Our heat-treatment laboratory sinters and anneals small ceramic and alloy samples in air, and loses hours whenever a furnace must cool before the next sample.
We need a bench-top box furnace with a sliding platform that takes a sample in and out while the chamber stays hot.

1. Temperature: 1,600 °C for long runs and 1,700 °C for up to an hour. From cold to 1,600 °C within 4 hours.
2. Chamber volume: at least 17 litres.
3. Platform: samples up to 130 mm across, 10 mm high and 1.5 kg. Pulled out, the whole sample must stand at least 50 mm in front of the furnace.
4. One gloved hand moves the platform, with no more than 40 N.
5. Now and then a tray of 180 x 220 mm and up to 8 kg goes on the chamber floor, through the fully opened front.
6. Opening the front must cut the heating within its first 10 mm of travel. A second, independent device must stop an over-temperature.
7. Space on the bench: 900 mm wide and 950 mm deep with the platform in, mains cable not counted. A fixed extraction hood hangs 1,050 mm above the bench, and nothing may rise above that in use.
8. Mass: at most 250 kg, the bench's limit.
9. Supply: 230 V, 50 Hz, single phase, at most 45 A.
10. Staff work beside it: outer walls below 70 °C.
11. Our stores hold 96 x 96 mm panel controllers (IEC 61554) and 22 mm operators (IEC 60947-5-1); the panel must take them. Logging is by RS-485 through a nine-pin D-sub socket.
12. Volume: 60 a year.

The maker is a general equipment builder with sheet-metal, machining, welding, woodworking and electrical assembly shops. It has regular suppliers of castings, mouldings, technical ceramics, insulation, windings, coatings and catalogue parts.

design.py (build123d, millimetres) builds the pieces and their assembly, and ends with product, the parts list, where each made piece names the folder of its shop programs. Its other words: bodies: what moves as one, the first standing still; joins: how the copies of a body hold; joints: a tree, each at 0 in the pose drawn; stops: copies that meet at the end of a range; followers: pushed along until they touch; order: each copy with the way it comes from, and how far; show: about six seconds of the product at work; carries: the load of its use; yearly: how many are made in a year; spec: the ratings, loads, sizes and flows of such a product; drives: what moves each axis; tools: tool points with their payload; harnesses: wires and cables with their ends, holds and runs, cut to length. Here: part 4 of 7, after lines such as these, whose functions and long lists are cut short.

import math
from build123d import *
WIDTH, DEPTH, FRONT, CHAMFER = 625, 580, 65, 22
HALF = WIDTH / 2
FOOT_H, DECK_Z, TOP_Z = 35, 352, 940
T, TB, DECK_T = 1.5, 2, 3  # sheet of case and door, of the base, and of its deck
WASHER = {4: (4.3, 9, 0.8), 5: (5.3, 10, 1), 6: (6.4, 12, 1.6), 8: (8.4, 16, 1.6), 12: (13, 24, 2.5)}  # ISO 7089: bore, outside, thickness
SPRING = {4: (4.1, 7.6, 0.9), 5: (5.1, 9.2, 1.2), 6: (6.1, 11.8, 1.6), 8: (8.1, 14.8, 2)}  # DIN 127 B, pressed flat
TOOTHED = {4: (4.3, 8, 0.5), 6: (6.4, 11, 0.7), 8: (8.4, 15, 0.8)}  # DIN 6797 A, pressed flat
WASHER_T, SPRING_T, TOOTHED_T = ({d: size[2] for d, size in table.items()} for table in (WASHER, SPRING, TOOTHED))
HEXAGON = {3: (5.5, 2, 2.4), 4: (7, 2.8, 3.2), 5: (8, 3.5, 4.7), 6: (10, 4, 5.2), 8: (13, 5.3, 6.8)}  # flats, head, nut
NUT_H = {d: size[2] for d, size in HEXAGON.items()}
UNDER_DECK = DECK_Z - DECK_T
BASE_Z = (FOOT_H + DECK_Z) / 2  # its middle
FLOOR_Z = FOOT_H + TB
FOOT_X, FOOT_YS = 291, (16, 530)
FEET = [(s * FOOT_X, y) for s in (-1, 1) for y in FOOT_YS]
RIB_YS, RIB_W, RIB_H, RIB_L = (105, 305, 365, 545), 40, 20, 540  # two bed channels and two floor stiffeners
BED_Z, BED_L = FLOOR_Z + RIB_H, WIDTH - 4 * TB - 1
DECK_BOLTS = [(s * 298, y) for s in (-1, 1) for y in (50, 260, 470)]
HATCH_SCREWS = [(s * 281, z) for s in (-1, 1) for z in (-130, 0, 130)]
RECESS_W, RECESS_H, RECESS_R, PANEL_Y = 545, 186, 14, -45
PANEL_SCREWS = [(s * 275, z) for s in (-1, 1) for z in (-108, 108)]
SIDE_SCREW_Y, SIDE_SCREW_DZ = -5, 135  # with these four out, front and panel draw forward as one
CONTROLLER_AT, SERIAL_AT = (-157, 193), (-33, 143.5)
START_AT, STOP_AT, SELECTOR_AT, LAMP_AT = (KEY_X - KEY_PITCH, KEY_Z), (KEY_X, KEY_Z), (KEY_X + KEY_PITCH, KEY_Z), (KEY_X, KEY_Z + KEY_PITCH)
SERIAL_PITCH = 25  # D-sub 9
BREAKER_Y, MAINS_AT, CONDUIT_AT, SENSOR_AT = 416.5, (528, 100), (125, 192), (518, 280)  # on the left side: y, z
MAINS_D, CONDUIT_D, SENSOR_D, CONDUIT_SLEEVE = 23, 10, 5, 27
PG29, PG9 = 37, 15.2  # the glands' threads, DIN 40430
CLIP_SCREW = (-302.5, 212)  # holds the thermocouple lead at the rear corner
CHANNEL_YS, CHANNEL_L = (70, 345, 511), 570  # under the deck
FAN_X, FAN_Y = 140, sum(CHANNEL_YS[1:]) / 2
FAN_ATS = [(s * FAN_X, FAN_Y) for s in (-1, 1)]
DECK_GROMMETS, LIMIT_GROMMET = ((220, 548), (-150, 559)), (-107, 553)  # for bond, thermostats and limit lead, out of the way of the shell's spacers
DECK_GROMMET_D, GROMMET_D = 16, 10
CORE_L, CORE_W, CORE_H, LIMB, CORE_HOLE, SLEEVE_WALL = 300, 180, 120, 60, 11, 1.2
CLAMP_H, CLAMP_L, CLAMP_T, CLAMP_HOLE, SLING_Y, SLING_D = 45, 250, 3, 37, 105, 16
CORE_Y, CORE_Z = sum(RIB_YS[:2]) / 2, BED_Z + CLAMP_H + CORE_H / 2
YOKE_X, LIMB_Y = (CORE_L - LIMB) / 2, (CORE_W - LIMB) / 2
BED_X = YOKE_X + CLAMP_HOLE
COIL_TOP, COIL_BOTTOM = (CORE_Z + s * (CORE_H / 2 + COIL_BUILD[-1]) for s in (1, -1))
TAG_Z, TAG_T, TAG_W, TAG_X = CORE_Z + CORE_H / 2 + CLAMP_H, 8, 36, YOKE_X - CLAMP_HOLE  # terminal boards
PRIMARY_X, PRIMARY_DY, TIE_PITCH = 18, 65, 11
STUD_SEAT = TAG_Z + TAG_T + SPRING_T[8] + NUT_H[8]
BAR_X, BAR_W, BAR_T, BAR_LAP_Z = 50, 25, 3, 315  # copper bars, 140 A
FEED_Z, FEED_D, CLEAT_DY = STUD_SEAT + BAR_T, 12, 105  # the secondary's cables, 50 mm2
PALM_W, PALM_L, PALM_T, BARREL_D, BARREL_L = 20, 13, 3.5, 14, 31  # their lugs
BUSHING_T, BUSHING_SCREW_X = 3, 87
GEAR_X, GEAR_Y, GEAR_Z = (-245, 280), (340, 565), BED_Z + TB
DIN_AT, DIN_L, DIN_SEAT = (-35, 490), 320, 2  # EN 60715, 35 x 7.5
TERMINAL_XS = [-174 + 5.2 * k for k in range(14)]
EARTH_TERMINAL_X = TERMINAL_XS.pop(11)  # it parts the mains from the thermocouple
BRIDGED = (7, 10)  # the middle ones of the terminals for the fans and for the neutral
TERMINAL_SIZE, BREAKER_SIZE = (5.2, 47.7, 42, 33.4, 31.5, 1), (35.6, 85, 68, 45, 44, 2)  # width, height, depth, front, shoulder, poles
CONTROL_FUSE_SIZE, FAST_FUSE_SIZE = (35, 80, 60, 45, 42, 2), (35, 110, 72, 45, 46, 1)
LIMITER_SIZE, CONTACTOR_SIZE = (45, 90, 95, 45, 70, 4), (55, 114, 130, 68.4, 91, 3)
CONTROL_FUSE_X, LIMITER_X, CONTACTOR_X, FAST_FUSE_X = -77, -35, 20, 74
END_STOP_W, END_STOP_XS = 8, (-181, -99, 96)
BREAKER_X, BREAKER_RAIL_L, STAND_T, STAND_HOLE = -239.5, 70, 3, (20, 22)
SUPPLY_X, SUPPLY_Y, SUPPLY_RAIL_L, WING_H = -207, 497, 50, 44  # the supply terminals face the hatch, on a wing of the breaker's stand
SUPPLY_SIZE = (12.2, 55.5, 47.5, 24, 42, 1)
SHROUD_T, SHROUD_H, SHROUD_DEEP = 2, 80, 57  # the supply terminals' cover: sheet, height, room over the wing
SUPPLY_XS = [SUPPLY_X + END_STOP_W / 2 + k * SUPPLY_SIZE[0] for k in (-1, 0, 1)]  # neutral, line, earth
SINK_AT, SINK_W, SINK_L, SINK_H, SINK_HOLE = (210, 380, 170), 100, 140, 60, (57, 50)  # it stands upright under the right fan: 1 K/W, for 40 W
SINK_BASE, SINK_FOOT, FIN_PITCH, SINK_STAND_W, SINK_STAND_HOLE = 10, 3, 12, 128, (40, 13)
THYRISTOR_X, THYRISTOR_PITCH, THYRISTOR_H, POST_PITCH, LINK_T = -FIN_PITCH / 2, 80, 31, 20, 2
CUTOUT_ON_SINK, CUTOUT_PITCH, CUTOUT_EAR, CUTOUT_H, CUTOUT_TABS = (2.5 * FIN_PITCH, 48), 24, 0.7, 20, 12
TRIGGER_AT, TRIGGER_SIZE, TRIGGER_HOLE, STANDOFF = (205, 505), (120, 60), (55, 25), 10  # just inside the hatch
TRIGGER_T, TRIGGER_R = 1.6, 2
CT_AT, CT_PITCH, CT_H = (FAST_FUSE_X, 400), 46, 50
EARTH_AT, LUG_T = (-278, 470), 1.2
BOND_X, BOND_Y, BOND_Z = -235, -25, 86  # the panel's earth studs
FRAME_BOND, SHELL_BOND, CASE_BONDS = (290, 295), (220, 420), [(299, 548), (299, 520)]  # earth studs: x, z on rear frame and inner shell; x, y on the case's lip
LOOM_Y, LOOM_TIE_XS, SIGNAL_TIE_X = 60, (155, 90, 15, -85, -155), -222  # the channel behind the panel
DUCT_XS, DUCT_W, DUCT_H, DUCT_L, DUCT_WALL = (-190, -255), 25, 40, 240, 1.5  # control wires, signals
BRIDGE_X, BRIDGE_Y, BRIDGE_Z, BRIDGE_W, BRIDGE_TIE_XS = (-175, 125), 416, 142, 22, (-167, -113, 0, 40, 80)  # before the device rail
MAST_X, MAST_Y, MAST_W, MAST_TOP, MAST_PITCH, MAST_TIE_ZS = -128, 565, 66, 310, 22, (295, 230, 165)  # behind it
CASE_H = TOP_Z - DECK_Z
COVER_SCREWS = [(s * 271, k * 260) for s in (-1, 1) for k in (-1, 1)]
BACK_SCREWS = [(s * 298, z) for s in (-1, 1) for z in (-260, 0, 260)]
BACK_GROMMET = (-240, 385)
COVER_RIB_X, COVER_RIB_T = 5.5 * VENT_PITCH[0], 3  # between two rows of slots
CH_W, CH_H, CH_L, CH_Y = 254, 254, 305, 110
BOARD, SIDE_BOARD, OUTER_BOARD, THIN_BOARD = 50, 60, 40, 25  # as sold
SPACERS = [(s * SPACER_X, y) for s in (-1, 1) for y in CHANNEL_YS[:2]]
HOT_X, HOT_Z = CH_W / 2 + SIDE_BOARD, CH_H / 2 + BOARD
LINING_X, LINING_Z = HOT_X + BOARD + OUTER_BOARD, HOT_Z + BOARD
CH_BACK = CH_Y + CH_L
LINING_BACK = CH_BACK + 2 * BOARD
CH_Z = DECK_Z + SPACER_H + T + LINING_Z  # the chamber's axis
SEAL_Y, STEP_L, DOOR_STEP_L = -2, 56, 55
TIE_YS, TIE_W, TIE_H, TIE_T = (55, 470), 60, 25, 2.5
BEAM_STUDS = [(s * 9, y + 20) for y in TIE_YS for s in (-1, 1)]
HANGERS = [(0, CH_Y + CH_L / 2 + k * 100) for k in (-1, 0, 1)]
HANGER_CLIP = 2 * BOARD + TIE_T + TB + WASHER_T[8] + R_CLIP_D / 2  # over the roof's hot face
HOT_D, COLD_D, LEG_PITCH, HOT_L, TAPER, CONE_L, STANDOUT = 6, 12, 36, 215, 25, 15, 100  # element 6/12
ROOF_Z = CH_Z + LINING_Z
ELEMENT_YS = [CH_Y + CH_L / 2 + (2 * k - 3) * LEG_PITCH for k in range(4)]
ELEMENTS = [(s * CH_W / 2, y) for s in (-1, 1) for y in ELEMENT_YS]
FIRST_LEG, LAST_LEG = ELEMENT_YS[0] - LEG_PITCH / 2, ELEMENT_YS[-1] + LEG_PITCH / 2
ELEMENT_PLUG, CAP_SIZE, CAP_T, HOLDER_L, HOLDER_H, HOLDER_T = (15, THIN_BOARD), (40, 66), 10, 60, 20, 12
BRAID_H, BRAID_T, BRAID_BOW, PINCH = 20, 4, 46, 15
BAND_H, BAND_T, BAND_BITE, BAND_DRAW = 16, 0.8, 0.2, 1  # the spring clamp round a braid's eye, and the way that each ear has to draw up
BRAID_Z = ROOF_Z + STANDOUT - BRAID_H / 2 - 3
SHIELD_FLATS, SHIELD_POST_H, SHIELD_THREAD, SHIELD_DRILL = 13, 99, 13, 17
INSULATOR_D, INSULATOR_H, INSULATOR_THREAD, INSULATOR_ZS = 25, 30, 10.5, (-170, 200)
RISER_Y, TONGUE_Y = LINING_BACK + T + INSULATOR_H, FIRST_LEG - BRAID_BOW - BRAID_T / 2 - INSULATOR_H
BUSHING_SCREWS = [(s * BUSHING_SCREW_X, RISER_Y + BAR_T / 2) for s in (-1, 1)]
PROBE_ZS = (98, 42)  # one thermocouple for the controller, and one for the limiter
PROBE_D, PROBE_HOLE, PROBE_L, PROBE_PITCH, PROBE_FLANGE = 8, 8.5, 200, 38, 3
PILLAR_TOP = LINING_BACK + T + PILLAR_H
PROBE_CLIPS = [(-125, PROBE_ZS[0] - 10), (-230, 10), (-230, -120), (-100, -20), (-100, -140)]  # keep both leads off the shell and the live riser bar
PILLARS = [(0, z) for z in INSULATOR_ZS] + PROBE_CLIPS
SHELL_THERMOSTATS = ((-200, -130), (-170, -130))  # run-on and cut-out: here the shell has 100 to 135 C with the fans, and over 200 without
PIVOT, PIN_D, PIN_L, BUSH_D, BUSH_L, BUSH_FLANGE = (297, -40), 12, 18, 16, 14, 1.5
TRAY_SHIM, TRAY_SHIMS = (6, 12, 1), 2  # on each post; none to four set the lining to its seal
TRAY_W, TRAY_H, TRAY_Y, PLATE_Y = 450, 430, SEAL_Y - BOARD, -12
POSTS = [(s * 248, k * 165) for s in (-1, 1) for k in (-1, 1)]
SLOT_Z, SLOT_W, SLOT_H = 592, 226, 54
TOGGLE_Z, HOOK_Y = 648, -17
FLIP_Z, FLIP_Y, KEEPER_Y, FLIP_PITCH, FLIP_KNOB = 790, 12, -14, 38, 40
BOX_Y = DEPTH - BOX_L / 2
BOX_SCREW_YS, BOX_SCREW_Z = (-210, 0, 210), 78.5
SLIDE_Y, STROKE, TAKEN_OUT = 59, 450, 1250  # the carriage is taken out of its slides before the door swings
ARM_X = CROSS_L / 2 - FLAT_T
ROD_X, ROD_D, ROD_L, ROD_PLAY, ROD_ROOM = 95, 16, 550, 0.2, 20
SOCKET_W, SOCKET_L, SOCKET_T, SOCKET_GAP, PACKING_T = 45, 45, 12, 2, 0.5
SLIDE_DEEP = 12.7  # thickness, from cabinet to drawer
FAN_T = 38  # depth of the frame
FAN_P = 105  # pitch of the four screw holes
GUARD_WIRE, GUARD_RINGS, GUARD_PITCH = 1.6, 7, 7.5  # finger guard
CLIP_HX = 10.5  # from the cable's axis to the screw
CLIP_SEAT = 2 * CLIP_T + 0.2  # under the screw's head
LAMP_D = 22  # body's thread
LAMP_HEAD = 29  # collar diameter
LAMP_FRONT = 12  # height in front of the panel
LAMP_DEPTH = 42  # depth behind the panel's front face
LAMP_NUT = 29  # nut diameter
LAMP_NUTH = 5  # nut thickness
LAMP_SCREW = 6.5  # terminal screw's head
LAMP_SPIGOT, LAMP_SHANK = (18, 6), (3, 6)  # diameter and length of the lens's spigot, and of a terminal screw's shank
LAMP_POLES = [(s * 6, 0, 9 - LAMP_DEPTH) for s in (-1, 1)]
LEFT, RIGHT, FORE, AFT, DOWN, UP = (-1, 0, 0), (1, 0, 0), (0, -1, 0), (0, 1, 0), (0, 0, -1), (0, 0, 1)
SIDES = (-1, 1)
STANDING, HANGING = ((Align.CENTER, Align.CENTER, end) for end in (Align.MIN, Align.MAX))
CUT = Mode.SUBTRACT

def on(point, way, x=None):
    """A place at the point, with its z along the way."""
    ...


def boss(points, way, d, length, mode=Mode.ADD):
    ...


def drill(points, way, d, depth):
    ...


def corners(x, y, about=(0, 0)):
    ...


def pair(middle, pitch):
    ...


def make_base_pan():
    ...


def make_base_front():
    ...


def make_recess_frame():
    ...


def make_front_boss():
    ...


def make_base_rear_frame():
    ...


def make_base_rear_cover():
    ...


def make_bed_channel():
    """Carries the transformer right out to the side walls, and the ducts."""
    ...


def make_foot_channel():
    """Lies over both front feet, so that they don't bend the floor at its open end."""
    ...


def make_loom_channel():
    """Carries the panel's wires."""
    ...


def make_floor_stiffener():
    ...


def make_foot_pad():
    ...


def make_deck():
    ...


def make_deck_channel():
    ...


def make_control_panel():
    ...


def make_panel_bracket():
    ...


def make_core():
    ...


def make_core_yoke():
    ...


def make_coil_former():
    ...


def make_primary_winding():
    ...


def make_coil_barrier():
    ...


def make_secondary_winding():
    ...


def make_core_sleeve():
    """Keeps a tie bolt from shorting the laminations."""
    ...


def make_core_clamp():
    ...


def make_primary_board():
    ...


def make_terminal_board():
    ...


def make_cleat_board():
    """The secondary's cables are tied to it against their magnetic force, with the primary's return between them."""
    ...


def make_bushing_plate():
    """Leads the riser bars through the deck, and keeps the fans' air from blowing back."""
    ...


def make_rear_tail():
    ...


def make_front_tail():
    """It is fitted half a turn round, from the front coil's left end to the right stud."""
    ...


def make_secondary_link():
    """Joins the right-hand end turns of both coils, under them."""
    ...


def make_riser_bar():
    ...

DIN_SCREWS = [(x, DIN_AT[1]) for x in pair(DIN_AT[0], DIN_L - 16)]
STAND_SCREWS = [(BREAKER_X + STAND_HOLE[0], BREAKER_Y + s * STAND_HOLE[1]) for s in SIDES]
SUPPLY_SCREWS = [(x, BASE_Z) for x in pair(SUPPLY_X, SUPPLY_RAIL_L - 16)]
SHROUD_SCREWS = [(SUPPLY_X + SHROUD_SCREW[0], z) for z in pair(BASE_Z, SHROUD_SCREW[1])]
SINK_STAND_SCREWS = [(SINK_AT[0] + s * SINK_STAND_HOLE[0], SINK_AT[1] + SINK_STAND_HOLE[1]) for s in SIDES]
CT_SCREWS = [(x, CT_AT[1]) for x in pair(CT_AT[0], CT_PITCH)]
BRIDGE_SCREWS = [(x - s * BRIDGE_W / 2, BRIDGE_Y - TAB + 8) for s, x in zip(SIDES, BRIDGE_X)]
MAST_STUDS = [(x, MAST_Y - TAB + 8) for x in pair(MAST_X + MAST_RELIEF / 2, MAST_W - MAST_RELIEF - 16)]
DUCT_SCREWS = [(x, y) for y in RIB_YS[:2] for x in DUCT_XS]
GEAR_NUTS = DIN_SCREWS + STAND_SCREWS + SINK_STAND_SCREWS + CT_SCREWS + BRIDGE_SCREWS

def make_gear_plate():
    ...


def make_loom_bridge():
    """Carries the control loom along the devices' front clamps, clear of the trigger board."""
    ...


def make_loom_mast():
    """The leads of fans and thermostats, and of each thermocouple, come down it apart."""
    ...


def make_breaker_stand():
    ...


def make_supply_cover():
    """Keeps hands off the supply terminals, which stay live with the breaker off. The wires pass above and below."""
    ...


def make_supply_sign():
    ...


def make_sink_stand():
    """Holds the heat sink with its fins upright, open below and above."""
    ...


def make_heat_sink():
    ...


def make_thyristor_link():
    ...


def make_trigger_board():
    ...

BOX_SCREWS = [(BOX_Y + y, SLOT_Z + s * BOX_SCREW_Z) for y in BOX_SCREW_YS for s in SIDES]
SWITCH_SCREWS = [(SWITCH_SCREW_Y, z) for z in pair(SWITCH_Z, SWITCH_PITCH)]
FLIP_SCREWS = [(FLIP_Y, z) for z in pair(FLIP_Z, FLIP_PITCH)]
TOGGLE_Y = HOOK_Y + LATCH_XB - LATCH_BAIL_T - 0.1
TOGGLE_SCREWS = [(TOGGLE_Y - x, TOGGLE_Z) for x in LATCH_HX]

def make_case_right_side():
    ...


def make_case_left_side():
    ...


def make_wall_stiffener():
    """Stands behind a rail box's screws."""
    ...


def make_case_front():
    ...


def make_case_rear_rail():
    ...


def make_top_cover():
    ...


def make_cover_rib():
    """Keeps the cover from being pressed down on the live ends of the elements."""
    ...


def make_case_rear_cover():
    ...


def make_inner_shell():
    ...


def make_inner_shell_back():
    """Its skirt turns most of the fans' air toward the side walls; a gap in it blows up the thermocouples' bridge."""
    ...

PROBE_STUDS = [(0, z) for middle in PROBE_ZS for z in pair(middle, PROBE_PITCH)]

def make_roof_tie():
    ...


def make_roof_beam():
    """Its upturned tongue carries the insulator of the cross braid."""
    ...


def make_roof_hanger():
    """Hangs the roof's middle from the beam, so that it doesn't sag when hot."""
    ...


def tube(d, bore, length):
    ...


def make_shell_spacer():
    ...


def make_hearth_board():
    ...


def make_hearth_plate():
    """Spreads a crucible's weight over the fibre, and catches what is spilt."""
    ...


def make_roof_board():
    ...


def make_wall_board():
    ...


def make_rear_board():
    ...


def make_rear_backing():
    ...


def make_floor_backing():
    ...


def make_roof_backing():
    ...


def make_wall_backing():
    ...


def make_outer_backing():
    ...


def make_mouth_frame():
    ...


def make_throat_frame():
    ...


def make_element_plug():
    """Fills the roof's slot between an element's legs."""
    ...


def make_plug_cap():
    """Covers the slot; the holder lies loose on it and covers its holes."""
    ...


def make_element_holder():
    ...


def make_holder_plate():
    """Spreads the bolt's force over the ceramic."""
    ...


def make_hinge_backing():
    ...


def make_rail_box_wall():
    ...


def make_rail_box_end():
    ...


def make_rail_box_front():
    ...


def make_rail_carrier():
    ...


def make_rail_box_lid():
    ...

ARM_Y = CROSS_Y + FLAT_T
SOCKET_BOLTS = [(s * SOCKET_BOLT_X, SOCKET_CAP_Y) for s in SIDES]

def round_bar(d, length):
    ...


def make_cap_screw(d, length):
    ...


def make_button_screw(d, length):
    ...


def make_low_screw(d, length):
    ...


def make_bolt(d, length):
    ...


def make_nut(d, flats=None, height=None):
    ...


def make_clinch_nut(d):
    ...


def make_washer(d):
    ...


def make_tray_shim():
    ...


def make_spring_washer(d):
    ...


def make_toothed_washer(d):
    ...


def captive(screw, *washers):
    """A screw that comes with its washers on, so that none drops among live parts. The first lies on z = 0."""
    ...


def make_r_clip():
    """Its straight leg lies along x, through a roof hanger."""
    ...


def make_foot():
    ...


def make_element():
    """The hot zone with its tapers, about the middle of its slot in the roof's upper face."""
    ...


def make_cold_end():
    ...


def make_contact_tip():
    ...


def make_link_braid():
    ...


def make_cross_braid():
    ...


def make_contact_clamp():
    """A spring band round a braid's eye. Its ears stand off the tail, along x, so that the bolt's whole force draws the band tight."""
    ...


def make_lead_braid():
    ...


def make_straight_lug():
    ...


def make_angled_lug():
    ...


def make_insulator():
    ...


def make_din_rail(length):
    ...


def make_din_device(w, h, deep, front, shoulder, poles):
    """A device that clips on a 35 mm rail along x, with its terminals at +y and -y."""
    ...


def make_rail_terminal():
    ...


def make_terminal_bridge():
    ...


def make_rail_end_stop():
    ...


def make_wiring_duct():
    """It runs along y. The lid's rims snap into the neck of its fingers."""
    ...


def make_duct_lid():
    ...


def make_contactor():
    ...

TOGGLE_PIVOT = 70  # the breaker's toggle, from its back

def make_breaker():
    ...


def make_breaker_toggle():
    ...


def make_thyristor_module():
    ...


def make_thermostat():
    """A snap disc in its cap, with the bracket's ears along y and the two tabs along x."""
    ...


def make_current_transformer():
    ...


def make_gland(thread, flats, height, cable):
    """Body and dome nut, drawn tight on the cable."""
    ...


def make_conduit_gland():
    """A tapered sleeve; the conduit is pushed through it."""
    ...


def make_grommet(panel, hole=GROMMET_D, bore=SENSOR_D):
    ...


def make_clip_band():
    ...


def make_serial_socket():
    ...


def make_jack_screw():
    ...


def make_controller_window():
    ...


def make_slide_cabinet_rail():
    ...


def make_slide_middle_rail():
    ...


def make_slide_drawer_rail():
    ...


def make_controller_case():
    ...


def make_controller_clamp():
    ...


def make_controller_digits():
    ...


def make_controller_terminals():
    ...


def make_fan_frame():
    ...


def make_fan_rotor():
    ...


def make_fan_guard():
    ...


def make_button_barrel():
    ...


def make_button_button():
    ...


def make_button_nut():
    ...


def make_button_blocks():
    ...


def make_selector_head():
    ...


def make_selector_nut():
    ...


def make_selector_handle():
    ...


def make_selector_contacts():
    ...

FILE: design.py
def make_lamp_body():
    with BuildPart() as body:
        Cylinder(LAMP_HEAD / 2, 0.25 * LAMP_FRONT, align=STANDING)
        Cylinder(LAMP_D / 2, LAMP_DEPTH, align=HANGING)
        with Locations((-LAMP_D / 2 - 1, 0, -LAMP_DEPTH), (LAMP_D / 2 + 1, 0, -LAMP_DEPTH)):  # a bay for each terminal, with a wall between
            Box(LAMP_D, 0.62 * LAMP_D, 9, align=STANDING, mode=CUT)
        drill([(0, 0, 0.25 * LAMP_FRONT)], DOWN, *LAMP_SPIGOT)
        drill(LAMP_POLES, UP, *LAMP_SHANK)
    return body.part


def make_lamp_lens():
    with BuildPart() as lens:
        with Locations((0, 0, 0.25 * LAMP_FRONT)):
            Cylinder(LAMP_HEAD / 2 - 1, 0.75 * LAMP_FRONT, align=STANDING)
        fillet(lens.edges().group_by(Axis.Z)[-1], 0.3 * LAMP_FRONT)
        boss([(0, 0, 0.25 * LAMP_FRONT)], DOWN, *LAMP_SPIGOT)
    return lens.part


def make_lamp_nut():
    with BuildPart() as nut:
        with Locations((0, 0, -TB)):
            Cylinder(LAMP_NUT / 2, LAMP_NUTH, align=HANGING)
            Cylinder(LAMP_D / 2 + 0.05, LAMP_NUTH, align=HANGING, mode=CUT)
        with Locations((0, 0, -TB - LAMP_NUTH / 2)):
            with PolarLocations(LAMP_NUT / 2 + 0.5, 12):  # finger grips
                Cylinder(1.5, LAMP_NUTH, mode=CUT)
    return nut.part


def make_lamp_terminals():
    with BuildPart() as screws:
        boss(LAMP_POLES, UP, *LAMP_SHANK)
        with Locations(*LAMP_POLES):
            Box(LAMP_SCREW, 0.55 * LAMP_D, 1, align=HANGING)  # clamping plate
            Cylinder(LAMP_SCREW / 2, 4, align=HANGING)
        with Locations((-LAMP_D / 4 - 0.5, 0, 5 - LAMP_DEPTH), (LAMP_D / 4 + 0.5, 0, 5 - LAMP_DEPTH)):
            Box(LAMP_SCREW, 0.8, 2.4, mode=CUT)
    return screws.part


# ======== Places
def flipped(s, x, y, z):
    """A right-hand piece (s = 1), or the same piece turned over for the left side."""
    return Pos(s * x, y, z) * Rot(0, 90 - 90 * s, 0)


def on_left(points, out=0):
    """Seats on the left wall, so far outside it; x points to the front and y up."""
    return [on((-HALF - out, y, z), LEFT, FORE) for y, z in points]


def in_left(points):
    return [on((T - HALF, y, z), RIGHT) for y, z in points]


def level(points, z, way=UP):
    return [on((x, y, z), way, RIGHT) for x, y in points]


def upright(points, y, way, z0=0):
    return [on((x, y, z0 + z), way, RIGHT) for x, z in points]


def above(places, z):
    return [place * Pos(0, 0, z) for place in places]


def on_panel(at):
    return on((at[0], PANEL_Y, at[1]), FORE, RIGHT)


def on_rail(x):
    return Pos(x, DIN_AT[1], GEAR_Z + DIN_SEAT)


def on_wing(x, out=DIN_SEAT):
    return on((x, SUPPLY_Y + out, BASE_Z), AFT, RIGHT)

CASE_Z, LUG_Z = DECK_Z + CASE_H / 2, FLOOR_Z + TOOTHED_T[6] + NUT_H[6]
BONDS = {  # each earth stud's sheet and its thickness, the stud's foot on the inner face, and its way
    "floor": ("Base pan-1", TB, (BOND_X, BOND_Y, FLOOR_Z), UP), "panel": ("Control panel-1", TB, (BOND_X, PANEL_Y + TB, BOND_Z), AFT),
    "frame": ("Base rear frame-1", TB, (FRAME_BOND[0], DEPTH - TB, FRAME_BOND[1]), FORE),
    "case": ("Case right side-1", T, (*CASE_BONDS[0], DECK_Z + T), UP), "lip": ("Case right side-1", T, (*CASE_BONDS[1], DECK_Z + T), UP),
    "shell": ("Inner shell back-1", T, (SHELL_BOND[0], LINING_BACK + T, SHELL_BOND[1]), AFT)}
BOND_FEET = [on(foot, way) for *_, foot, way in BONDS.values()]
BOND_SEAT = TOOTHED_T[4] + NUT_H[4]
BED_BOLTS = [(s * BED_X, y) for y in RIB_YS for s in SIDES]
TOP_SCREWS = [(x, DEPTH / 2 + y) for x, y in COVER_SCREWS]
CORE_TIES, STUDS = corners(YOKE_X, LIMB_Y, (0, CORE_Y)), [(s * x, y) for x, y in ((PRIMARY_X, CORE_Y - PRIMARY_DY), (BAR_X, CORE_Y)) for s in SIDES]
TIE_HEADS, TIE_TAILS = (level(CORE_TIES, CORE_Z + way[2] * (CORE_H / 2 + CLAMP_T), way) for way in (UP, DOWN))
STUD_TOPS = level(STUDS[:2], STUD_SEAT + LUG_T) + level(STUDS[2:], FEED_Z + PALM_T)
TAG_SCREWS = [(s * TAG_X, CORE_Y + y) for y in (-PRIMARY_DY, 0, CLEAT_DY) for s in SIDES]
TAG_HEADS, TAG_TAILS = level(TAG_SCREWS, TAG_Z + TAG_T), level(TAG_SCREWS, TAG_Z - CLAMP_T, DOWN)
LAPS, LEAD_LAPS = ([(s * BAR_X, z) for s in SIDES] for z in (BAR_LAP_Z, BRAID_Z))
LAP_HEADS, LAP_TAILS = upright(LAPS, RISER_Y - PALM_T, FORE), upright(LAPS, RISER_Y + BAR_T, AFT)
STUD_LUGS, RISER_LUGS = [on((x, y, FEED_Z), UP, AFT) for x, y in STUDS[2:]], [on((x, RISER_Y, z), FORE, DOWN) for x, z in LAPS]
LEAD_HEADS, LEAD_TAILS = upright(LEAD_LAPS, RISER_Y + BAR_T, AFT), upright(LEAD_LAPS, RISER_Y - BRAID_T, FORE)
FAN_SCREWS, FAN_INLET = [point for at in FAN_ATS for point in corners(FAN_P / 2, FAN_P / 2, at)], UNDER_DECK - FAN_T
FANS = [on((s * FAN_X, FAN_Y, UNDER_DECK), DOWN, (0, s, 0)) for s in SIDES]  # their leads face each other
INSULATORS = [(s * BAR_X, CH_Z + z) for s in SIDES for z in INSULATOR_ZS]
PROBES = [on((0, PILLAR_TOP + TB, CH_Z + z), AFT, UP) for z in PROBE_ZS]
RUN_ON, SHELL_CUTOUT = upright(SHELL_THERMOSTATS, LINING_BACK + T, AFT, CH_Z)
TONGUE = on((0, TONGUE_Y, BRAID_Z), AFT, RIGHT)
BRAID_SEAT = TONGUE * Pos(0, 0, INSULATOR_H + BRAID_T)
PROBE_SEATS = upright(PROBE_STUDS, PILLAR_TOP + TB + PROBE_FLANGE, AFT, CH_Z)
PILLAR_SEATS = upright(PILLARS[:2], PILLAR_TOP + TB, AFT, CH_Z) + upright(PROBE_CLIPS, PILLAR_TOP + CLIP_SEAT, AFT, CH_Z)
SHELL_CLIPS = [on((x, PILLAR_TOP, CH_Z + z), AFT, way) * Pos(-CLIP_HX, 0, 0) for (x, z), way in zip(PROBE_CLIPS, (DOWN, *[RIGHT] * 4))]
BEAM_Z, HANGER_HEADS = ROOF_Z + TIE_T + TB, [on((x, y, CH_Z + CH_H / 2), UP, AFT) for x, y in HANGERS]
SHIELD_Z = ROOF_Z + TIE_T + SHIELD_POST_H
JACKS = [(x, SERIAL_AT[1]) for x in pair(SERIAL_AT[0], SERIAL_PITCH)]
SINK = on(SINK_AT, AFT, LEFT)  # its y is up, and its seat faces the hatch
SINK_FEET = [SINK * Pos(x, y, 0) for x, y in corners(*SINK_HOLE)]
THYRISTOR, SINK_CUTOUT = SINK * Pos(THYRISTOR_X, 0, SINK_H), SINK * Pos(*CUTOUT_ON_SINK, SINK_H)
POST_TOPS = [THYRISTOR * Pos(0, k * POST_PITCH, THYRISTOR_H + t) for k, t in ((-1, LINK_T + LUG_T), (0, LINK_T), (1, LUG_T))]
THYRISTOR_EARS = [THYRISTOR * Pos(0, y, 6) for y in pair(0, THYRISTOR_PITCH)]
HOLDER_HEADS, HOLDER_TAILS = ([on((x + way[0] * HOLDER_T, y, ROOF_Z + CAP_T + HOLDER_H / 2), way, AFT) for x, y in ELEMENTS] for way in (RIGHT, LEFT))
TIPS = [on((x, v, ROOF_Z + STANDOUT), DOWN) for x, y in ELEMENTS for v in pair(y, LEG_PITCH)]
LINK_YS = [y + LEG_PITCH for y in ELEMENT_YS[:-1]]
EYES = [  # each braid's eyes: place, way of the tail, side of the bolt's head
    *[((s * CH_W / 2, v, BRAID_Z), (s, 0, 0), (0, k, 0)) for s in SIDES for y in LINK_YS for k, v in zip(SIDES, pair(y, LEG_PITCH))],
    *[((s * CH_W / 2, y, BRAID_Z), tail, (s, 0, 0)) for y, tail in ((FIRST_LEG, FORE), (LAST_LEG, AFT)) for s in SIDES]]
PINCHES = [on(Vector(at) + Vector(tail) * PINCH, head) for at, tail, head in EYES]
PINCH_HEADS, PINCH_TAILS = ([p * Rot(turn, 0, 0) * Pos(0, 0, BRAID_T / 2 + BAND_DRAW + BAND_T) for p in PINCHES] for turn in (0, 180))
POST_ENDS = upright(POSTS, PLATE_Y - T - TRAY_SHIMS * TRAY_SHIM[2], AFT, CH_Z)
BOXES = [flipped(s, HALF, BOX_Y, SLOT_Z) for s in SIDES]
BOX_SEATS = [on((s * (HALF + T), y, z), (s, 0, 0)) for s in SIDES for y, z in BOX_SCREWS]
WALLS = [box * Rot(turn, 0, 0) for box in BOXES for turn in (0, 180)]
SLIDES = [on((s * (ARM_X - SLIDE_DEEP), SLIDE_Y, SLOT_Z), (s, 0, 0), FORE) for s in SIDES]
SOCKETS = [Pos(s * ROD_X, ARM_Y, SLOT_Z) for s in SIDES]
SOCKET_SEATS = [socket * seat for socket in SOCKETS for seat in level(SOCKET_BOLTS, -SOCKET_GAP / 2 - SOCKET_T, DOWN)]
BREAKER = on((BREAKER_X - DIN_SEAT, BREAKER_Y, BASE_Z), LEFT, FORE)
TOGGLE, CATCH, FLIP, KEEPER = on_left([(TOGGLE_Y, TOGGLE_Z), (HOOK_Y, TOGGLE_Z), (FLIP_Y, FLIP_Z), (KEEPER_Y, FLIP_Z)])
OVER = Rot(180, 0, 0)

if __name__ == "__main__":
    clinch4, clinch6 = make_clinch_nut(4), make_clinch_nut(6)
    nut = {d: make_nut(d) for d in HEXAGON}
    washer, spring, toothed = ({d: make(d) for d in table} for make, table in ((make_washer, WASHER), (make_spring_washer, SPRING), (make_toothed_washer, TOOTHED)))
    cap = {size: make_cap_screw(*size) for size in ((3, 6), (3, 8), (4, 8), (4, 10), (4, 12), (4, 35), (4, 45), (5, 12), (5, 16), (6, 10), (6, 12))}
    bolt = {size: make_bolt(*size) for size in ((5, 16), (5, 20), (5, 35), (6, 12), (6, 16), (6, 20), (6, 25), (8, 20), (8, 35), (8, 140))}
    button4, button6, low4, low6 = make_button_screw(4, 8), make_button_screw(6, 16), make_low_screw(4, 6), make_low_screw(6, 16)
    cover_screw, contact_clamp, tray_shim = captive(button4, toothed[4]), make_contact_clamp(), make_tray_shim()
    stiffener, foot_pad, foot, panel_bracket = make_floor_stiffener(), make_foot_pad(), make_foot(), make_panel_bracket()
    core_clamp, former, primary, secondary = make_core_clamp(), make_coil_former(), make_primary_winding(), make_secondary_winding()
    riser, insulator, terminal, cold_end = make_riser_bar(), make_insulator(), make_rail_terminal(), make_cold_end()
    fan_frame, fan_rotor, spacer, roof_tie = make_fan_frame(), make_fan_rotor(), make_shell_spacer(), make_roof_tie()
    element, element_plug, holder, holder_plate, link = make_element(), make_element_plug(), make_element_holder(), make_holder_plate(), make_link_braid()
    box_wall, box_front, box_end, carrier, lid = make_rail_box_wall(), make_rail_box_front(), make_rail_box_end(), make_rail_carrier(), make_rail_box_lid()
    fixed_rail, middle_rail, drawer_rail = make_slide_cabinet_rail(), make_slide_middle_rail(), make_slide_drawer_rail()
    assembly = Compound(children=[
        Pos(0, 0, FOOT_H) * make_base_pan(),  # Base pan-1
        Pos(0, 0, FOOT_H) * make_base_front(),  # Base front-1
        Pos(0, TB - FRONT, BASE_Z) * make_recess_frame(),  # Recess frame-1
        Pos(0, DEPTH, BASE_Z) * make_base_rear_frame(),  # Base rear frame-1
        *[Pos(0, y, FLOOR_Z) * make_bed_channel() for y in RIB_YS[:2]],  # Bed channel
        *[Pos(0, y, FLOOR_Z) * stiffener for y in RIB_YS[2:]],  # Floor stiffener
        Pos(0, LOOM_Y, FLOOR_Z) * make_loom_channel(),  # Loom channel-1
        Pos(0, FOOT_YS[0], FLOOR_Z) * make_foot_channel(),  # Foot channel-1
        *[p * clinch6 for p in level(BED_BOLTS, BED_Z - TB, DOWN)],  # Bed nut
        *[p * clinch4 for p in level(DUCT_SCREWS, BED_Z - TB, DOWN)],  # Duct nut
        *[Pos(x, CORE_Y, BED_Z) * make_wiring_duct() for x in DUCT_XS],  # Wiring duct
        *[Pos(x, CORE_Y, BED_Z) * make_duct_lid() for x in DUCT_XS],  # Duct lid
        *[p * button4 for p in level(DUCT_SCREWS, BED_Z + DUCT_WALL)],  # Duct screw
        *[p * foot_pad for p in level(FEET, FLOOR_Z)],  # Foot pad
        *[p * foot for p in level(FEET, 0)],  # Foot
        Pos(*EARTH_AT, FOOT_H) * round_bar(6, 20),  # Earth stud-1
        Pos(*EARTH_AT, FLOOR_Z) * toothed[6],  # Earth toothed washer-1
        *[Pos(*EARTH_AT, z) * nut[6] for z in (FLOOR_Z + TOOTHED_T[6], LUG_Z + LUG_T + SPRING_T[6])],  # Earth nut
        Pos(*EARTH_AT, LUG_Z + LUG_T) * spring[6],  # Earth lock washer-1
        *[on(foot, way) * Pos(0, 0, -t) * round_bar(4, 15) for _, t, foot, way in BONDS.values()],  # Bond stud
        *[p * toothed[4] for p in BOND_FEET],  # Bond toothed washer
        *[p * spring[4] for p in above(BOND_FEET, BOND_SEAT + LUG_T)],  # Bond lock washer
        *[p * Pos(0, 0, z) * nut[4] for p in BOND_FEET for z in (TOOTHED_T[4], BOND_SEAT + LUG_T + SPRING_T[4])],  # Bond nut
        Pos(0, DEPTH, BASE_Z) * make_base_rear_cover(),  # Base rear cover-1
        *[p * clinch4 for p in upright(HATCH_SCREWS, DEPTH - TB, FORE, BASE_Z)],  # Hatch nut
        *[p * cover_screw for p in upright(HATCH_SCREWS, DEPTH + T, AFT, BASE_Z)],  # Hatch screw
        Pos(0, 0, DECK_Z) * make_deck(),  # Deck-1
        *[Pos(0, y, UNDER_DECK - RIB_H) * make_deck_channel() for y in CHANNEL_YS],  # Deck channel
        *[p * make_grommet(DECK_T, DECK_GROMMET_D, 12) for p in level(DECK_GROMMETS, DECK_Z)],  # Deck grommet
        Pos(*LIMIT_GROMMET, DECK_Z) * make_grommet(DECK_T),  # Limit grommet-1
        Pos(0, RISER_Y + BAR_T / 2, DECK_Z) * make_bushing_plate(),  # Bushing plate-1
        *[p * clinch4 for p in level(BUSHING_SCREWS, UNDER_DECK, DOWN)],  # Bushing nut
        *[p * cap[4, 10] for p in level(BUSHING_SCREWS, DECK_Z + BUSHING_T)],  # Bushing screw
        *[p * clinch6 for p in level(DECK_BOLTS, UNDER_DECK - TB, DOWN)],  # Deck nut
        *[p * toothed[6] for p in level(DECK_BOLTS, DECK_Z + T)],  # Case toothed washer
        *[p * cap[6, 12] for p in level(DECK_BOLTS, DECK_Z + T + TOOTHED_T[6])],  # Deck screw
        *[p * fan_frame for p in FANS],  # Fan frame
        *[p * fan_rotor for p in FANS],  # Fan rotor
        *[p * make_fan_guard() for p in level(FAN_ATS, FAN_INLET, DOWN)],  # Fan guard
        *[p * captive(cap[4, 45], toothed[4]) for p in level(FAN_SCREWS, FAN_INLET - GUARD_WIRE, DOWN)],  # Fan screw
        *[p * clinch4 for p in level(FAN_SCREWS, DECK_Z)],  # Fan nut
        on_left([MAINS_AT])[0] * Rot(0, 0, 30) * make_gland(PG29, 42, 39, MAINS_D),  # Mains gland-1
        on((TB - HALF, *MAINS_AT), RIGHT) * make_nut(PG29, 46, 7),  # Mains gland nut-1
        on_left([CONDUIT_AT])[0] * make_conduit_gland(),  # Conduit gland-1
        on((TB - HALF, *CONDUIT_AT), RIGHT) * make_nut(PG9, 22, 5),  # Conduit gland nut-1
        on_left([SENSOR_AT])[0] * make_grommet(TB),  # Side grommet-1
        upright([BACK_GROMMET], DEPTH + T, AFT)[0] * make_grommet(T),  # Rear grommet-1
        on((CLIP_SCREW[0], DEPTH, CLIP_SCREW[1] + CLIP_HX), AFT, DOWN) * make_clip_band(),  # Lead clip-1
        upright([CLIP_SCREW], DEPTH - TB, FORE)[0] * clinch4,  # Clip nut-1
        upright([CLIP_SCREW], DEPTH + CLIP_SEAT, AFT)[0] * button4,  # Clip screw-1

        Pos(0, PANEL_Y, BASE_Z) * make_control_panel(),  # Control panel-1
        *[flipped(s, HALF - TB, PANEL_Y + TB, BASE_Z) * panel_bracket for s in SIDES],  # Panel bracket
        *[on((s * (HALF - 2 * TB), SIDE_SCREW_Y, BASE_Z + k * SIDE_SCREW_DZ), (-s, 0, 0)) * clinch4 for s in SIDES for k in SIDES],  # Bracket nut
        *[on((s * HALF, SIDE_SCREW_Y, BASE_Z + k * SIDE_SCREW_DZ), (s, 0, 0)) * button4 for s in SIDES for k in SIDES],  # Side screw
        *[p * make_front_boss() for p in upright(PANEL_SCREWS, PANEL_Y, AFT, BASE_Z)],  # Front boss
        *[p * make_button_screw(4, 10) for p in upright(PANEL_SCREWS, PANEL_Y + 2 * TB, AFT, BASE_Z)],  # Panel screw
        on_panel(CONTROLLER_AT) * make_controller_case(),  # Controller-1
        on_panel(CONTROLLER_AT) * make_controller_window(),  # Controller window-1
        on_panel(CONTROLLER_AT) * make_controller_digits(),  # Controller digits-1
        on_panel(CONTROLLER_AT) * make_controller_terminals(),  # Controller terminals-1
        on_panel(CONTROLLER_AT) * make_controller_clamp(),  # Controller clamp-1
        on_panel(SERIAL_AT) * make_serial_socket(),  # Serial socket-1
        *[p * make_jack_screw() for p in upright(JACKS, PANEL_Y - 1, FORE)],  # Jack screw
        *[p * Rot(0, 0, 30) * nut[3] for p in upright(JACKS, PANEL_Y + TB, AFT)],  # Jack nut
        on_panel(LAMP_AT) * make_lamp_body(),  # Lamp body-1
        on_panel(LAMP_AT) * make_lamp_lens(),  # Lamp lens-1
        on_panel(LAMP_AT) * make_lamp_terminals(),  # Lamp terminals-1
        on_panel(LAMP_AT) * make_lamp_nut(),  # Lamp nut-1
        on_panel(START_AT) * make_button_barrel(),  # Start barrel-1
        on_panel(START_AT) * make_button_button(),  # Start button-1
        on_panel(START_AT) * make_button_nut(),  # Start nut-1
        on_panel(START_AT) * make_button_blocks(),  # Start contacts-1
        on_panel(STOP_AT) * make_button_barrel(),  # Stop barrel-1
        on_panel(STOP_AT) * make_button_button(),  # Stop button-1
        on_panel(STOP_AT) * make_button_nut(),  # Stop nut-1
        on_panel(STOP_AT) * make_button_blocks(),  # Stop contacts-1
        on_panel(SELECTOR_AT) * make_selector_head(),  # Selector barrel-1
        on_panel(SELECTOR_AT) * Rot(0, 0, -45) * make_selector_handle(),  # Selector knob-1
        on_panel(SELECTOR_AT) * make_selector_nut(),  # Selector nut-1
        on_panel(SELECTOR_AT) * make_selector_contacts(),  # Selector contacts-1

        Pos(0, CORE_Y, CORE_Z) * make_core(),  # Core-1
        Pos(YOKE_X, CORE_Y, CORE_Z) * make_core_yoke(),  # Core yoke-1
        *[Pos(0, CORE_Y + s * LIMB_Y, CORE_Z) * former for s in SIDES],  # Coil former
        *[Pos(0, CORE_Y + s * LIMB_Y, CORE_Z) * primary for s in SIDES],  # Primary winding
        *[Pos(0, CORE_Y + s * LIMB_Y, CORE_Z) * make_coil_barrier() for s in SIDES],  # Coil barrier
        *[Pos(0, CORE_Y + s * LIMB_Y, CORE_Z) * secondary for s in SIDES],  # Secondary winding
        *[on((s * YOKE_X, CORE_Y, z), way, (s, 0, 0)) * core_clamp for z, way in ((BED_Z, UP), (TAG_Z, DOWN)) for s in SIDES],  # Core clamp
        *[p * make_core_sleeve() for p in level(CORE_TIES, CORE_Z - CORE_H / 2)],  # Core sleeve
        *[p * washer[8] for p in TIE_HEADS + TIE_TAILS],  # Core washer
        *[p * bolt[8, 140] for p in above(TIE_HEADS, WASHER_T[8])],  # Core bolt
        *[p * spring[8] for p in above(TIE_TAILS, WASHER_T[8])],  # Core lock washer
        *[p * nut[8] for p in above(TIE_TAILS, WASHER_T[8] + SPRING_T[8])],  # Core nut
        *[p * toothed[6] for p in level(BED_BOLTS[:4], BED_Z + CLAMP_T) + level(BED_BOLTS[4:], GEAR_Z)],  # Bed toothed washer
        *[p * bolt[6, 12] for p in level(BED_BOLTS[:4], BED_Z + CLAMP_T + TOOTHED_T[6])],  # Transformer bolt
        Pos(0, CORE_Y - PRIMARY_DY, TAG_Z) * make_primary_board(),  # Primary board-1
        Pos(0, CORE_Y, TAG_Z) * make_terminal_board(),  # Terminal board-1
        Pos(0, CORE_Y + CLEAT_DY, TAG_Z) * make_cleat_board(),  # Cleat board-1
        *[p * washer[5] for p in TAG_HEADS],  # Board washer
        *[p * bolt[5, 20] for p in above(TAG_HEADS, WASHER_T[5])],  # Board bolt
        *[p * spring[5] for p in TAG_TAILS],  # Board lock washer
        *[p * nut[5] for p in above(TAG_TAILS, SPRING_T[5])],  # Board nut
        Pos(0, CORE_Y, COIL_TOP) * Rot(0, 0, 180) * make_front_tail(),  # Front tail-1
        Pos(0, CORE_Y, COIL_TOP) * make_rear_tail(),  # Rear tail-1
        Pos(0, CORE_Y, COIL_BOTTOM) * make_secondary_link(),  # Secondary link-1
        *[p * bolt[8, 35] for p in level(STUDS[:2], TAG_Z - LUG_T, DOWN) + level(STUDS[2:], TAG_Z, DOWN)],  # Terminal bolt
        *[p * washer[8] for p in STUD_TOPS],  # Terminal washer
        *[p * spring[8] for p in level(STUDS, TAG_Z + TAG_T) + above(STUD_TOPS, WASHER_T[8])],  # Terminal lock washer
        *[p * nut[8] for p in level(STUDS, STUD_SEAT - NUT_H[8]) + above(STUD_TOPS, WASHER_T[8] + SPRING_T[8])],  # Terminal nut
        *[Pos(s * BAR_X, RISER_Y, CH_Z) * riser for s in SIDES],  # Riser bar
        *[p * make_straight_lug() for p in STUD_LUGS],  # Stud lug
        *[p * make_angled_lug() for p in RISER_LUGS],  # Riser lug
        *[p * washer[8] for p in LAP_HEADS + LAP_TAILS],  # Lap washer
        *[p * bolt[8, 20] for p in above(LAP_HEADS, WASHER_T[8])],  # Lap bolt
        *[p * spring[8] for p in above(LAP_TAILS, WASHER_T[8])],  # Lap lock washer
        *[p * nut[8] for p in above(LAP_TAILS, WASHER_T[8] + SPRING_T[8])],  # Lap nut

        Pos(0, 0, BED_Z) * make_gear_plate(),  # Gear plate-1
        *[p * cap[6, 12] for p in level(BED_BOLTS[4:], GEAR_Z + TOOTHED_T[6])],  # Gear plate screw
        *[p * clinch4 for p in level(GEAR_NUTS, BED_Z, DOWN)],  # Gear plate nut
        Pos(*DIN_AT, GEAR_Z) * make_din_rail(DIN_L),  # Device rail-1
        *[p * button4 for p in level(DIN_SCREWS, GEAR_Z + 1)],  # Device rail screw
        *[on_rail(x) * terminal for x in TERMINAL_XS],  # Rail terminal
        on_rail(EARTH_TERMINAL_X) * make_din_device(*TERMINAL_SIZE),  # Earth terminal-1
        *[on_rail(TERMINAL_XS[k - 1]) * make_terminal_bridge() for k in BRIDGED],  # Terminal bridge
        *[on_rail(x) * make_rail_end_stop() for x in END_STOP_XS],  # Rail end stop
        on_rail(CONTROL_FUSE_X) * make_din_device(*CONTROL_FUSE_SIZE),  # Control fuse-1
        on_rail(LIMITER_X) * make_din_device(*LIMITER_SIZE),  # Temperature limiter-1
        on_rail(CONTACTOR_X) * make_contactor(),  # Contactor-1
        on_rail(FAST_FUSE_X) * make_din_device(*FAST_FUSE_SIZE),  # Fast fuse-1
        Pos(*SINK_AT[:2], GEAR_Z) * make_sink_stand(),  # Sink stand-1
        *[p * OVER * clinch4 for p in above(SINK_FEET, -STAND_T)],  # Sink nut
        SINK * make_heat_sink(),  # Heat sink-1
        *[p * cap[4, 10] for p in level(SINK_STAND_SCREWS + CT_SCREWS, GEAR_Z + 3) + above(SINK_FEET, SINK_FOOT)],  # Device screw
        THYRISTOR * make_thyristor_module(),  # Thyristor module-1
        *[p * spring[5] for p in THYRISTOR_EARS + POST_TOPS],  # Thyristor lock washer
        *[p * cap[5, 16] for p in above(THYRISTOR_EARS, SPRING_T[5])],  # Thyristor screw
        THYRISTOR * Pos(0, -POST_PITCH / 2, THYRISTOR_H) * make_thyristor_link(),  # Thyristor link-1
        *[p * cap[5, 12] for p in above(POST_TOPS, SPRING_T[5])],  # Post screw
        SINK_CUTOUT * make_thermostat(),  # Sink thermostat-1
        *[SINK_CUTOUT * Pos(0, y, CUTOUT_EAR) * cap[3, 8] for y in pair(0, CUTOUT_PITCH)],  # Thermostat screw
        Pos(*CT_AT, GEAR_Z) * make_current_transformer(),  # Current transformer-1
        *[p * tube(4.2, 3, STANDOFF) for p in level(corners(*TRIGGER_HOLE, TRIGGER_AT), BED_Z)],  # Standoff
        Pos(*TRIGGER_AT, BED_Z + STANDOFF) * make_trigger_board(),  # Trigger board-1
        *[p * cap[3, 6] for p in level(corners(*TRIGGER_HOLE, TRIGGER_AT), BED_Z + STANDOFF + TRIGGER_T)],  # Trigger screw
        Pos(0, BRIDGE_Y, GEAR_Z) * make_loom_bridge(),  # Loom bridge-1
        *[p * button4 for p in level(BRIDGE_SCREWS, GEAR_Z + TB)],  # Bridge screw
        Pos(MAST_X, MAST_Y, GEAR_Z) * make_loom_mast(),  # Loom mast-1
        *[p * round_bar(4, 12) for p in level(MAST_STUDS, BED_Z)],  # Mast stud
        *[p * spring[4] for p in level(MAST_STUDS, GEAR_Z + STAND_T)],  # Mast lock washer
        *[p * nut[4] for p in level(MAST_STUDS, GEAR_Z + STAND_T + SPRING_T[4])],  # Mast nut
        Pos(BREAKER_X, BREAKER_Y, GEAR_Z) * make_breaker_stand(),  # Breaker stand-1

        *[p * cap[4, 10] for p in level(STAND_SCREWS, GEAR_Z + STAND_T)],  # Stand screw
        *[on((BREAKER_X + STAND_T, y, BASE_Z), RIGHT) * clinch4 for y in pair(BREAKER_Y, BREAKER_RAIL_L - 16)],  # Stand nut
        BREAKER * Pos(0, 0, -DIN_SEAT) * make_din_rail(BREAKER_RAIL_L),  # Breaker rail-1
        *[on((BREAKER_X - 1, y, BASE_Z), LEFT) * button4 for y in pair(BREAKER_Y, BREAKER_RAIL_L - 16)],  # Breaker rail screw
        BREAKER * make_breaker(),  # Breaker-1
        BREAKER * Pos(0, 0, TOGGLE_PIVOT) * Rot(-30, 0, 0) * make_breaker_toggle(),  # Breaker toggle-1
        *[p * clinch4 for p in upright(SUPPLY_SCREWS + SHROUD_SCREWS, SUPPLY_Y - STAND_T, FORE)],  # Supply rail nut
        on_wing(SUPPLY_X, 0) * make_din_rail(SUPPLY_RAIL_L),  # Supply rail-1
        *[p * button4 for p in upright(SUPPLY_SCREWS, SUPPLY_Y + 1, AFT)],  # Supply rail screw
        *[on_wing(x) * make_din_device(*SUPPLY_SIZE) for x in SUPPLY_XS[:2]],  # Supply terminal
        on_wing(SUPPLY_XS[2]) * make_din_device(*SUPPLY_SIZE),  # Supply earth terminal-1
        on_wing(SUPPLY_XS[0] - (SUPPLY_SIZE[0] + END_STOP_W) / 2) * make_rail_end_stop(),  # Supply end stop-1
        Pos(SUPPLY_X, SUPPLY_Y, BASE_Z) * make_supply_cover(),  # Supply cover-1
        Pos(SUPPLY_X, SUPPLY_Y + SHROUD_DEEP + SHROUD_T, BASE_Z) * make_supply_sign(),  # Supply sign-1
        *[p * captive(cap[4, 10], washer[4], spring[4]) for p in upright(SHROUD_SCREWS, SUPPLY_Y + SHROUD_T, AFT)],  # Supply cover screw

        Pos(-HALF, 0, DECK_Z) * make_case_left_side(),  # Case left side-1
        Pos(HALF, 0, DECK_Z) * make_case_right_side(),  # Case right side-1
        *[on((s * (HALF - T), BOX_Y + y, CASE_Z), (-s, 0, 0), UP) * make_wall_stiffener() for s in SIDES for y in BOX_SCREW_YS[:2]],  # Wall stiffener
        Pos(0, 0, DECK_Z) * make_case_front(),  # Case front-1
        Pos(0, DEPTH, TOP_Z) * make_case_rear_rail(),  # Case rear rail-1
        Pos(PIVOT[0], 0, TOP_Z - T) * make_hinge_backing(),  # Hinge backing-1
        Pos(0, DEPTH / 2, TOP_Z) * make_top_cover(),  # Top cover-1
        *[Pos(s * COVER_RIB_X, DEPTH / 2, TOP_Z) * make_cover_rib() for s in SIDES],  # Cover rib
        *[p * clinch4 for p in level(TOP_SCREWS, TOP_Z - T, DOWN)],  # Top nut
        *[p * captive(cap[4, 8], toothed[4]) for p in level(TOP_SCREWS, TOP_Z + T)],  # Top screw
        Pos(0, DEPTH, CASE_Z) * make_case_rear_cover(),  # Case rear cover-1
        *[p * clinch4 for p in upright(BACK_SCREWS, DEPTH - T, FORE, CASE_Z)],  # Rear nut
        *[p * cover_screw for p in upright(BACK_SCREWS, DEPTH + T, AFT, CASE_Z)],  # Rear screw
        *[p * clinch4 for p in in_left(SWITCH_SCREWS + FLIP_SCREWS + TOGGLE_SCREWS)],  # Case nut

        Pos(0, 0, CH_Z) * make_inner_shell(),  # Inner shell-1
        Pos(0, LINING_BACK, CH_Z) * make_inner_shell_back(),  # Inner shell back-1
        *[p * spacer for p in level(SPACERS, DECK_Z)],  # Shell spacer
        *[p * toothed[8] for p in level(SPACERS, UNDER_DECK - TB, DOWN)],  # Shell toothed washer
        *[p * bolt[8, 20] for p in level(SPACERS, UNDER_DECK - TB - TOOTHED_T[8], DOWN)],  # Shell bolt
        *[Pos(0, y, ROOF_Z) * roof_tie for y in TIE_YS],  # Roof tie
        *[on((s * (LINING_X - TIE_T), y, ROOF_Z + TIE_H - 10), (-s, 0, 0)) * clinch4 for y in TIE_YS for s in SIDES],  # Tie nut
        *[on((s * (LINING_X + T), y, ROOF_Z + TIE_H - 10), (s, 0, 0)) * button4 for s in SIDES for y in TIE_YS],  # Tie screw
        Pos(0, 0, ROOF_Z + TIE_T) * make_roof_beam(),  # Roof beam-1
        *[p * round_bar(4, 12) for p in level(BEAM_STUDS, ROOF_Z)],  # Beam stud
        *[p * spring[4] for p in level(BEAM_STUDS, BEAM_Z)],  # Beam lock washer
        *[p * nut[4] for p in level(BEAM_STUDS, BEAM_Z + SPRING_T[4])],  # Beam nut
        *[p * make_roof_hanger() for p in HANGER_HEADS],  # Roof hanger
        *[p * washer[8] for p in level(HANGERS, BEAM_Z)],  # Hanger washer
        *[p * make_r_clip() for p in above(HANGER_HEADS, HANGER_CLIP)],  # Hanger clip
        Pos(0, 0, CH_Z - LINING_Z) * make_floor_backing(),  # Floor backing-1
        Pos(0, 0, CH_Z) * make_hearth_board(),  # Hearth board-1
        Pos(0, CH_Y + CH_L / 2, CH_Z - CH_H / 2) * make_hearth_plate(),  # Hearth plate-1
        *[flipped(s, CH_W / 2, CH_Y, CH_Z) * make_wall_board() for s in SIDES],  # Wall board
        *[flipped(s, HOT_X, 0, CH_Z) * make_wall_backing() for s in SIDES],  # Wall backing
        *[flipped(s, HOT_X + BOARD, 0, CH_Z) * make_outer_backing() for s in SIDES],  # Outer backing
        Pos(0, CH_BACK, CH_Z) * make_rear_board(),  # Rear board-1
        Pos(0, CH_BACK + BOARD, CH_Z) * make_rear_backing(),  # Rear backing-1
        Pos(0, 0, CH_Z) * make_roof_board(),  # Roof board-1
        Pos(0, 0, CH_Z + HOT_Z) * make_roof_backing(),  # Roof backing-1
        Pos(0, SEAL_Y + STEP_L, CH_Z) * make_throat_frame(),  # Throat frame-1
        Pos(0, SEAL_Y, CH_Z) * make_mouth_frame(),  # Mouth frame-1
        *[p * element for p in level(ELEMENTS, ROOF_Z)],  # Heating element
        *[p * cold_end for p in TIPS],  # Cold end
        *[p * make_contact_tip() for p in TIPS],  # Contact tip
        *[p * element_plug for p in level(ELEMENTS, ROOF_Z)],  # Element plug
        *[p * make_plug_cap() for p in level(ELEMENTS, ROOF_Z)],  # Plug cap
        *[p * Rot(0, 0, turn) * holder for p in level(ELEMENTS, ROOF_Z + CAP_T) for turn in (180, 0)],  # Element holder
        *[p * holder_plate for p in HOLDER_HEADS + HOLDER_TAILS],  # Holder plate
        *[p * bolt[5, 35] for p in above(HOLDER_HEADS, TB)],  # Holder bolt
        *[p * spring[5] for p in above(HOLDER_TAILS, TB)],  # Holder lock washer
        *[p * nut[5] for p in above(HOLDER_TAILS, TB + SPRING_T[5])],  # Holder nut
        *[flipped(s, CH_W / 2, y, BRAID_Z) * link for s in SIDES for y in LINK_YS],  # Link braid
        Pos(0, FIRST_LEG, BRAID_Z) * make_cross_braid(),  # Cross braid-1
        *[flipped(s, CH_W / 2, LAST_LEG, BRAID_Z) * make_lead_braid() for s in SIDES],  # Lead braid
        *[on(at, UP, tail) * contact_clamp for at, tail, _ in EYES],  # Contact clamp
        *[p * bolt[5, 16] for p in PINCH_HEADS],  # Pinch bolt
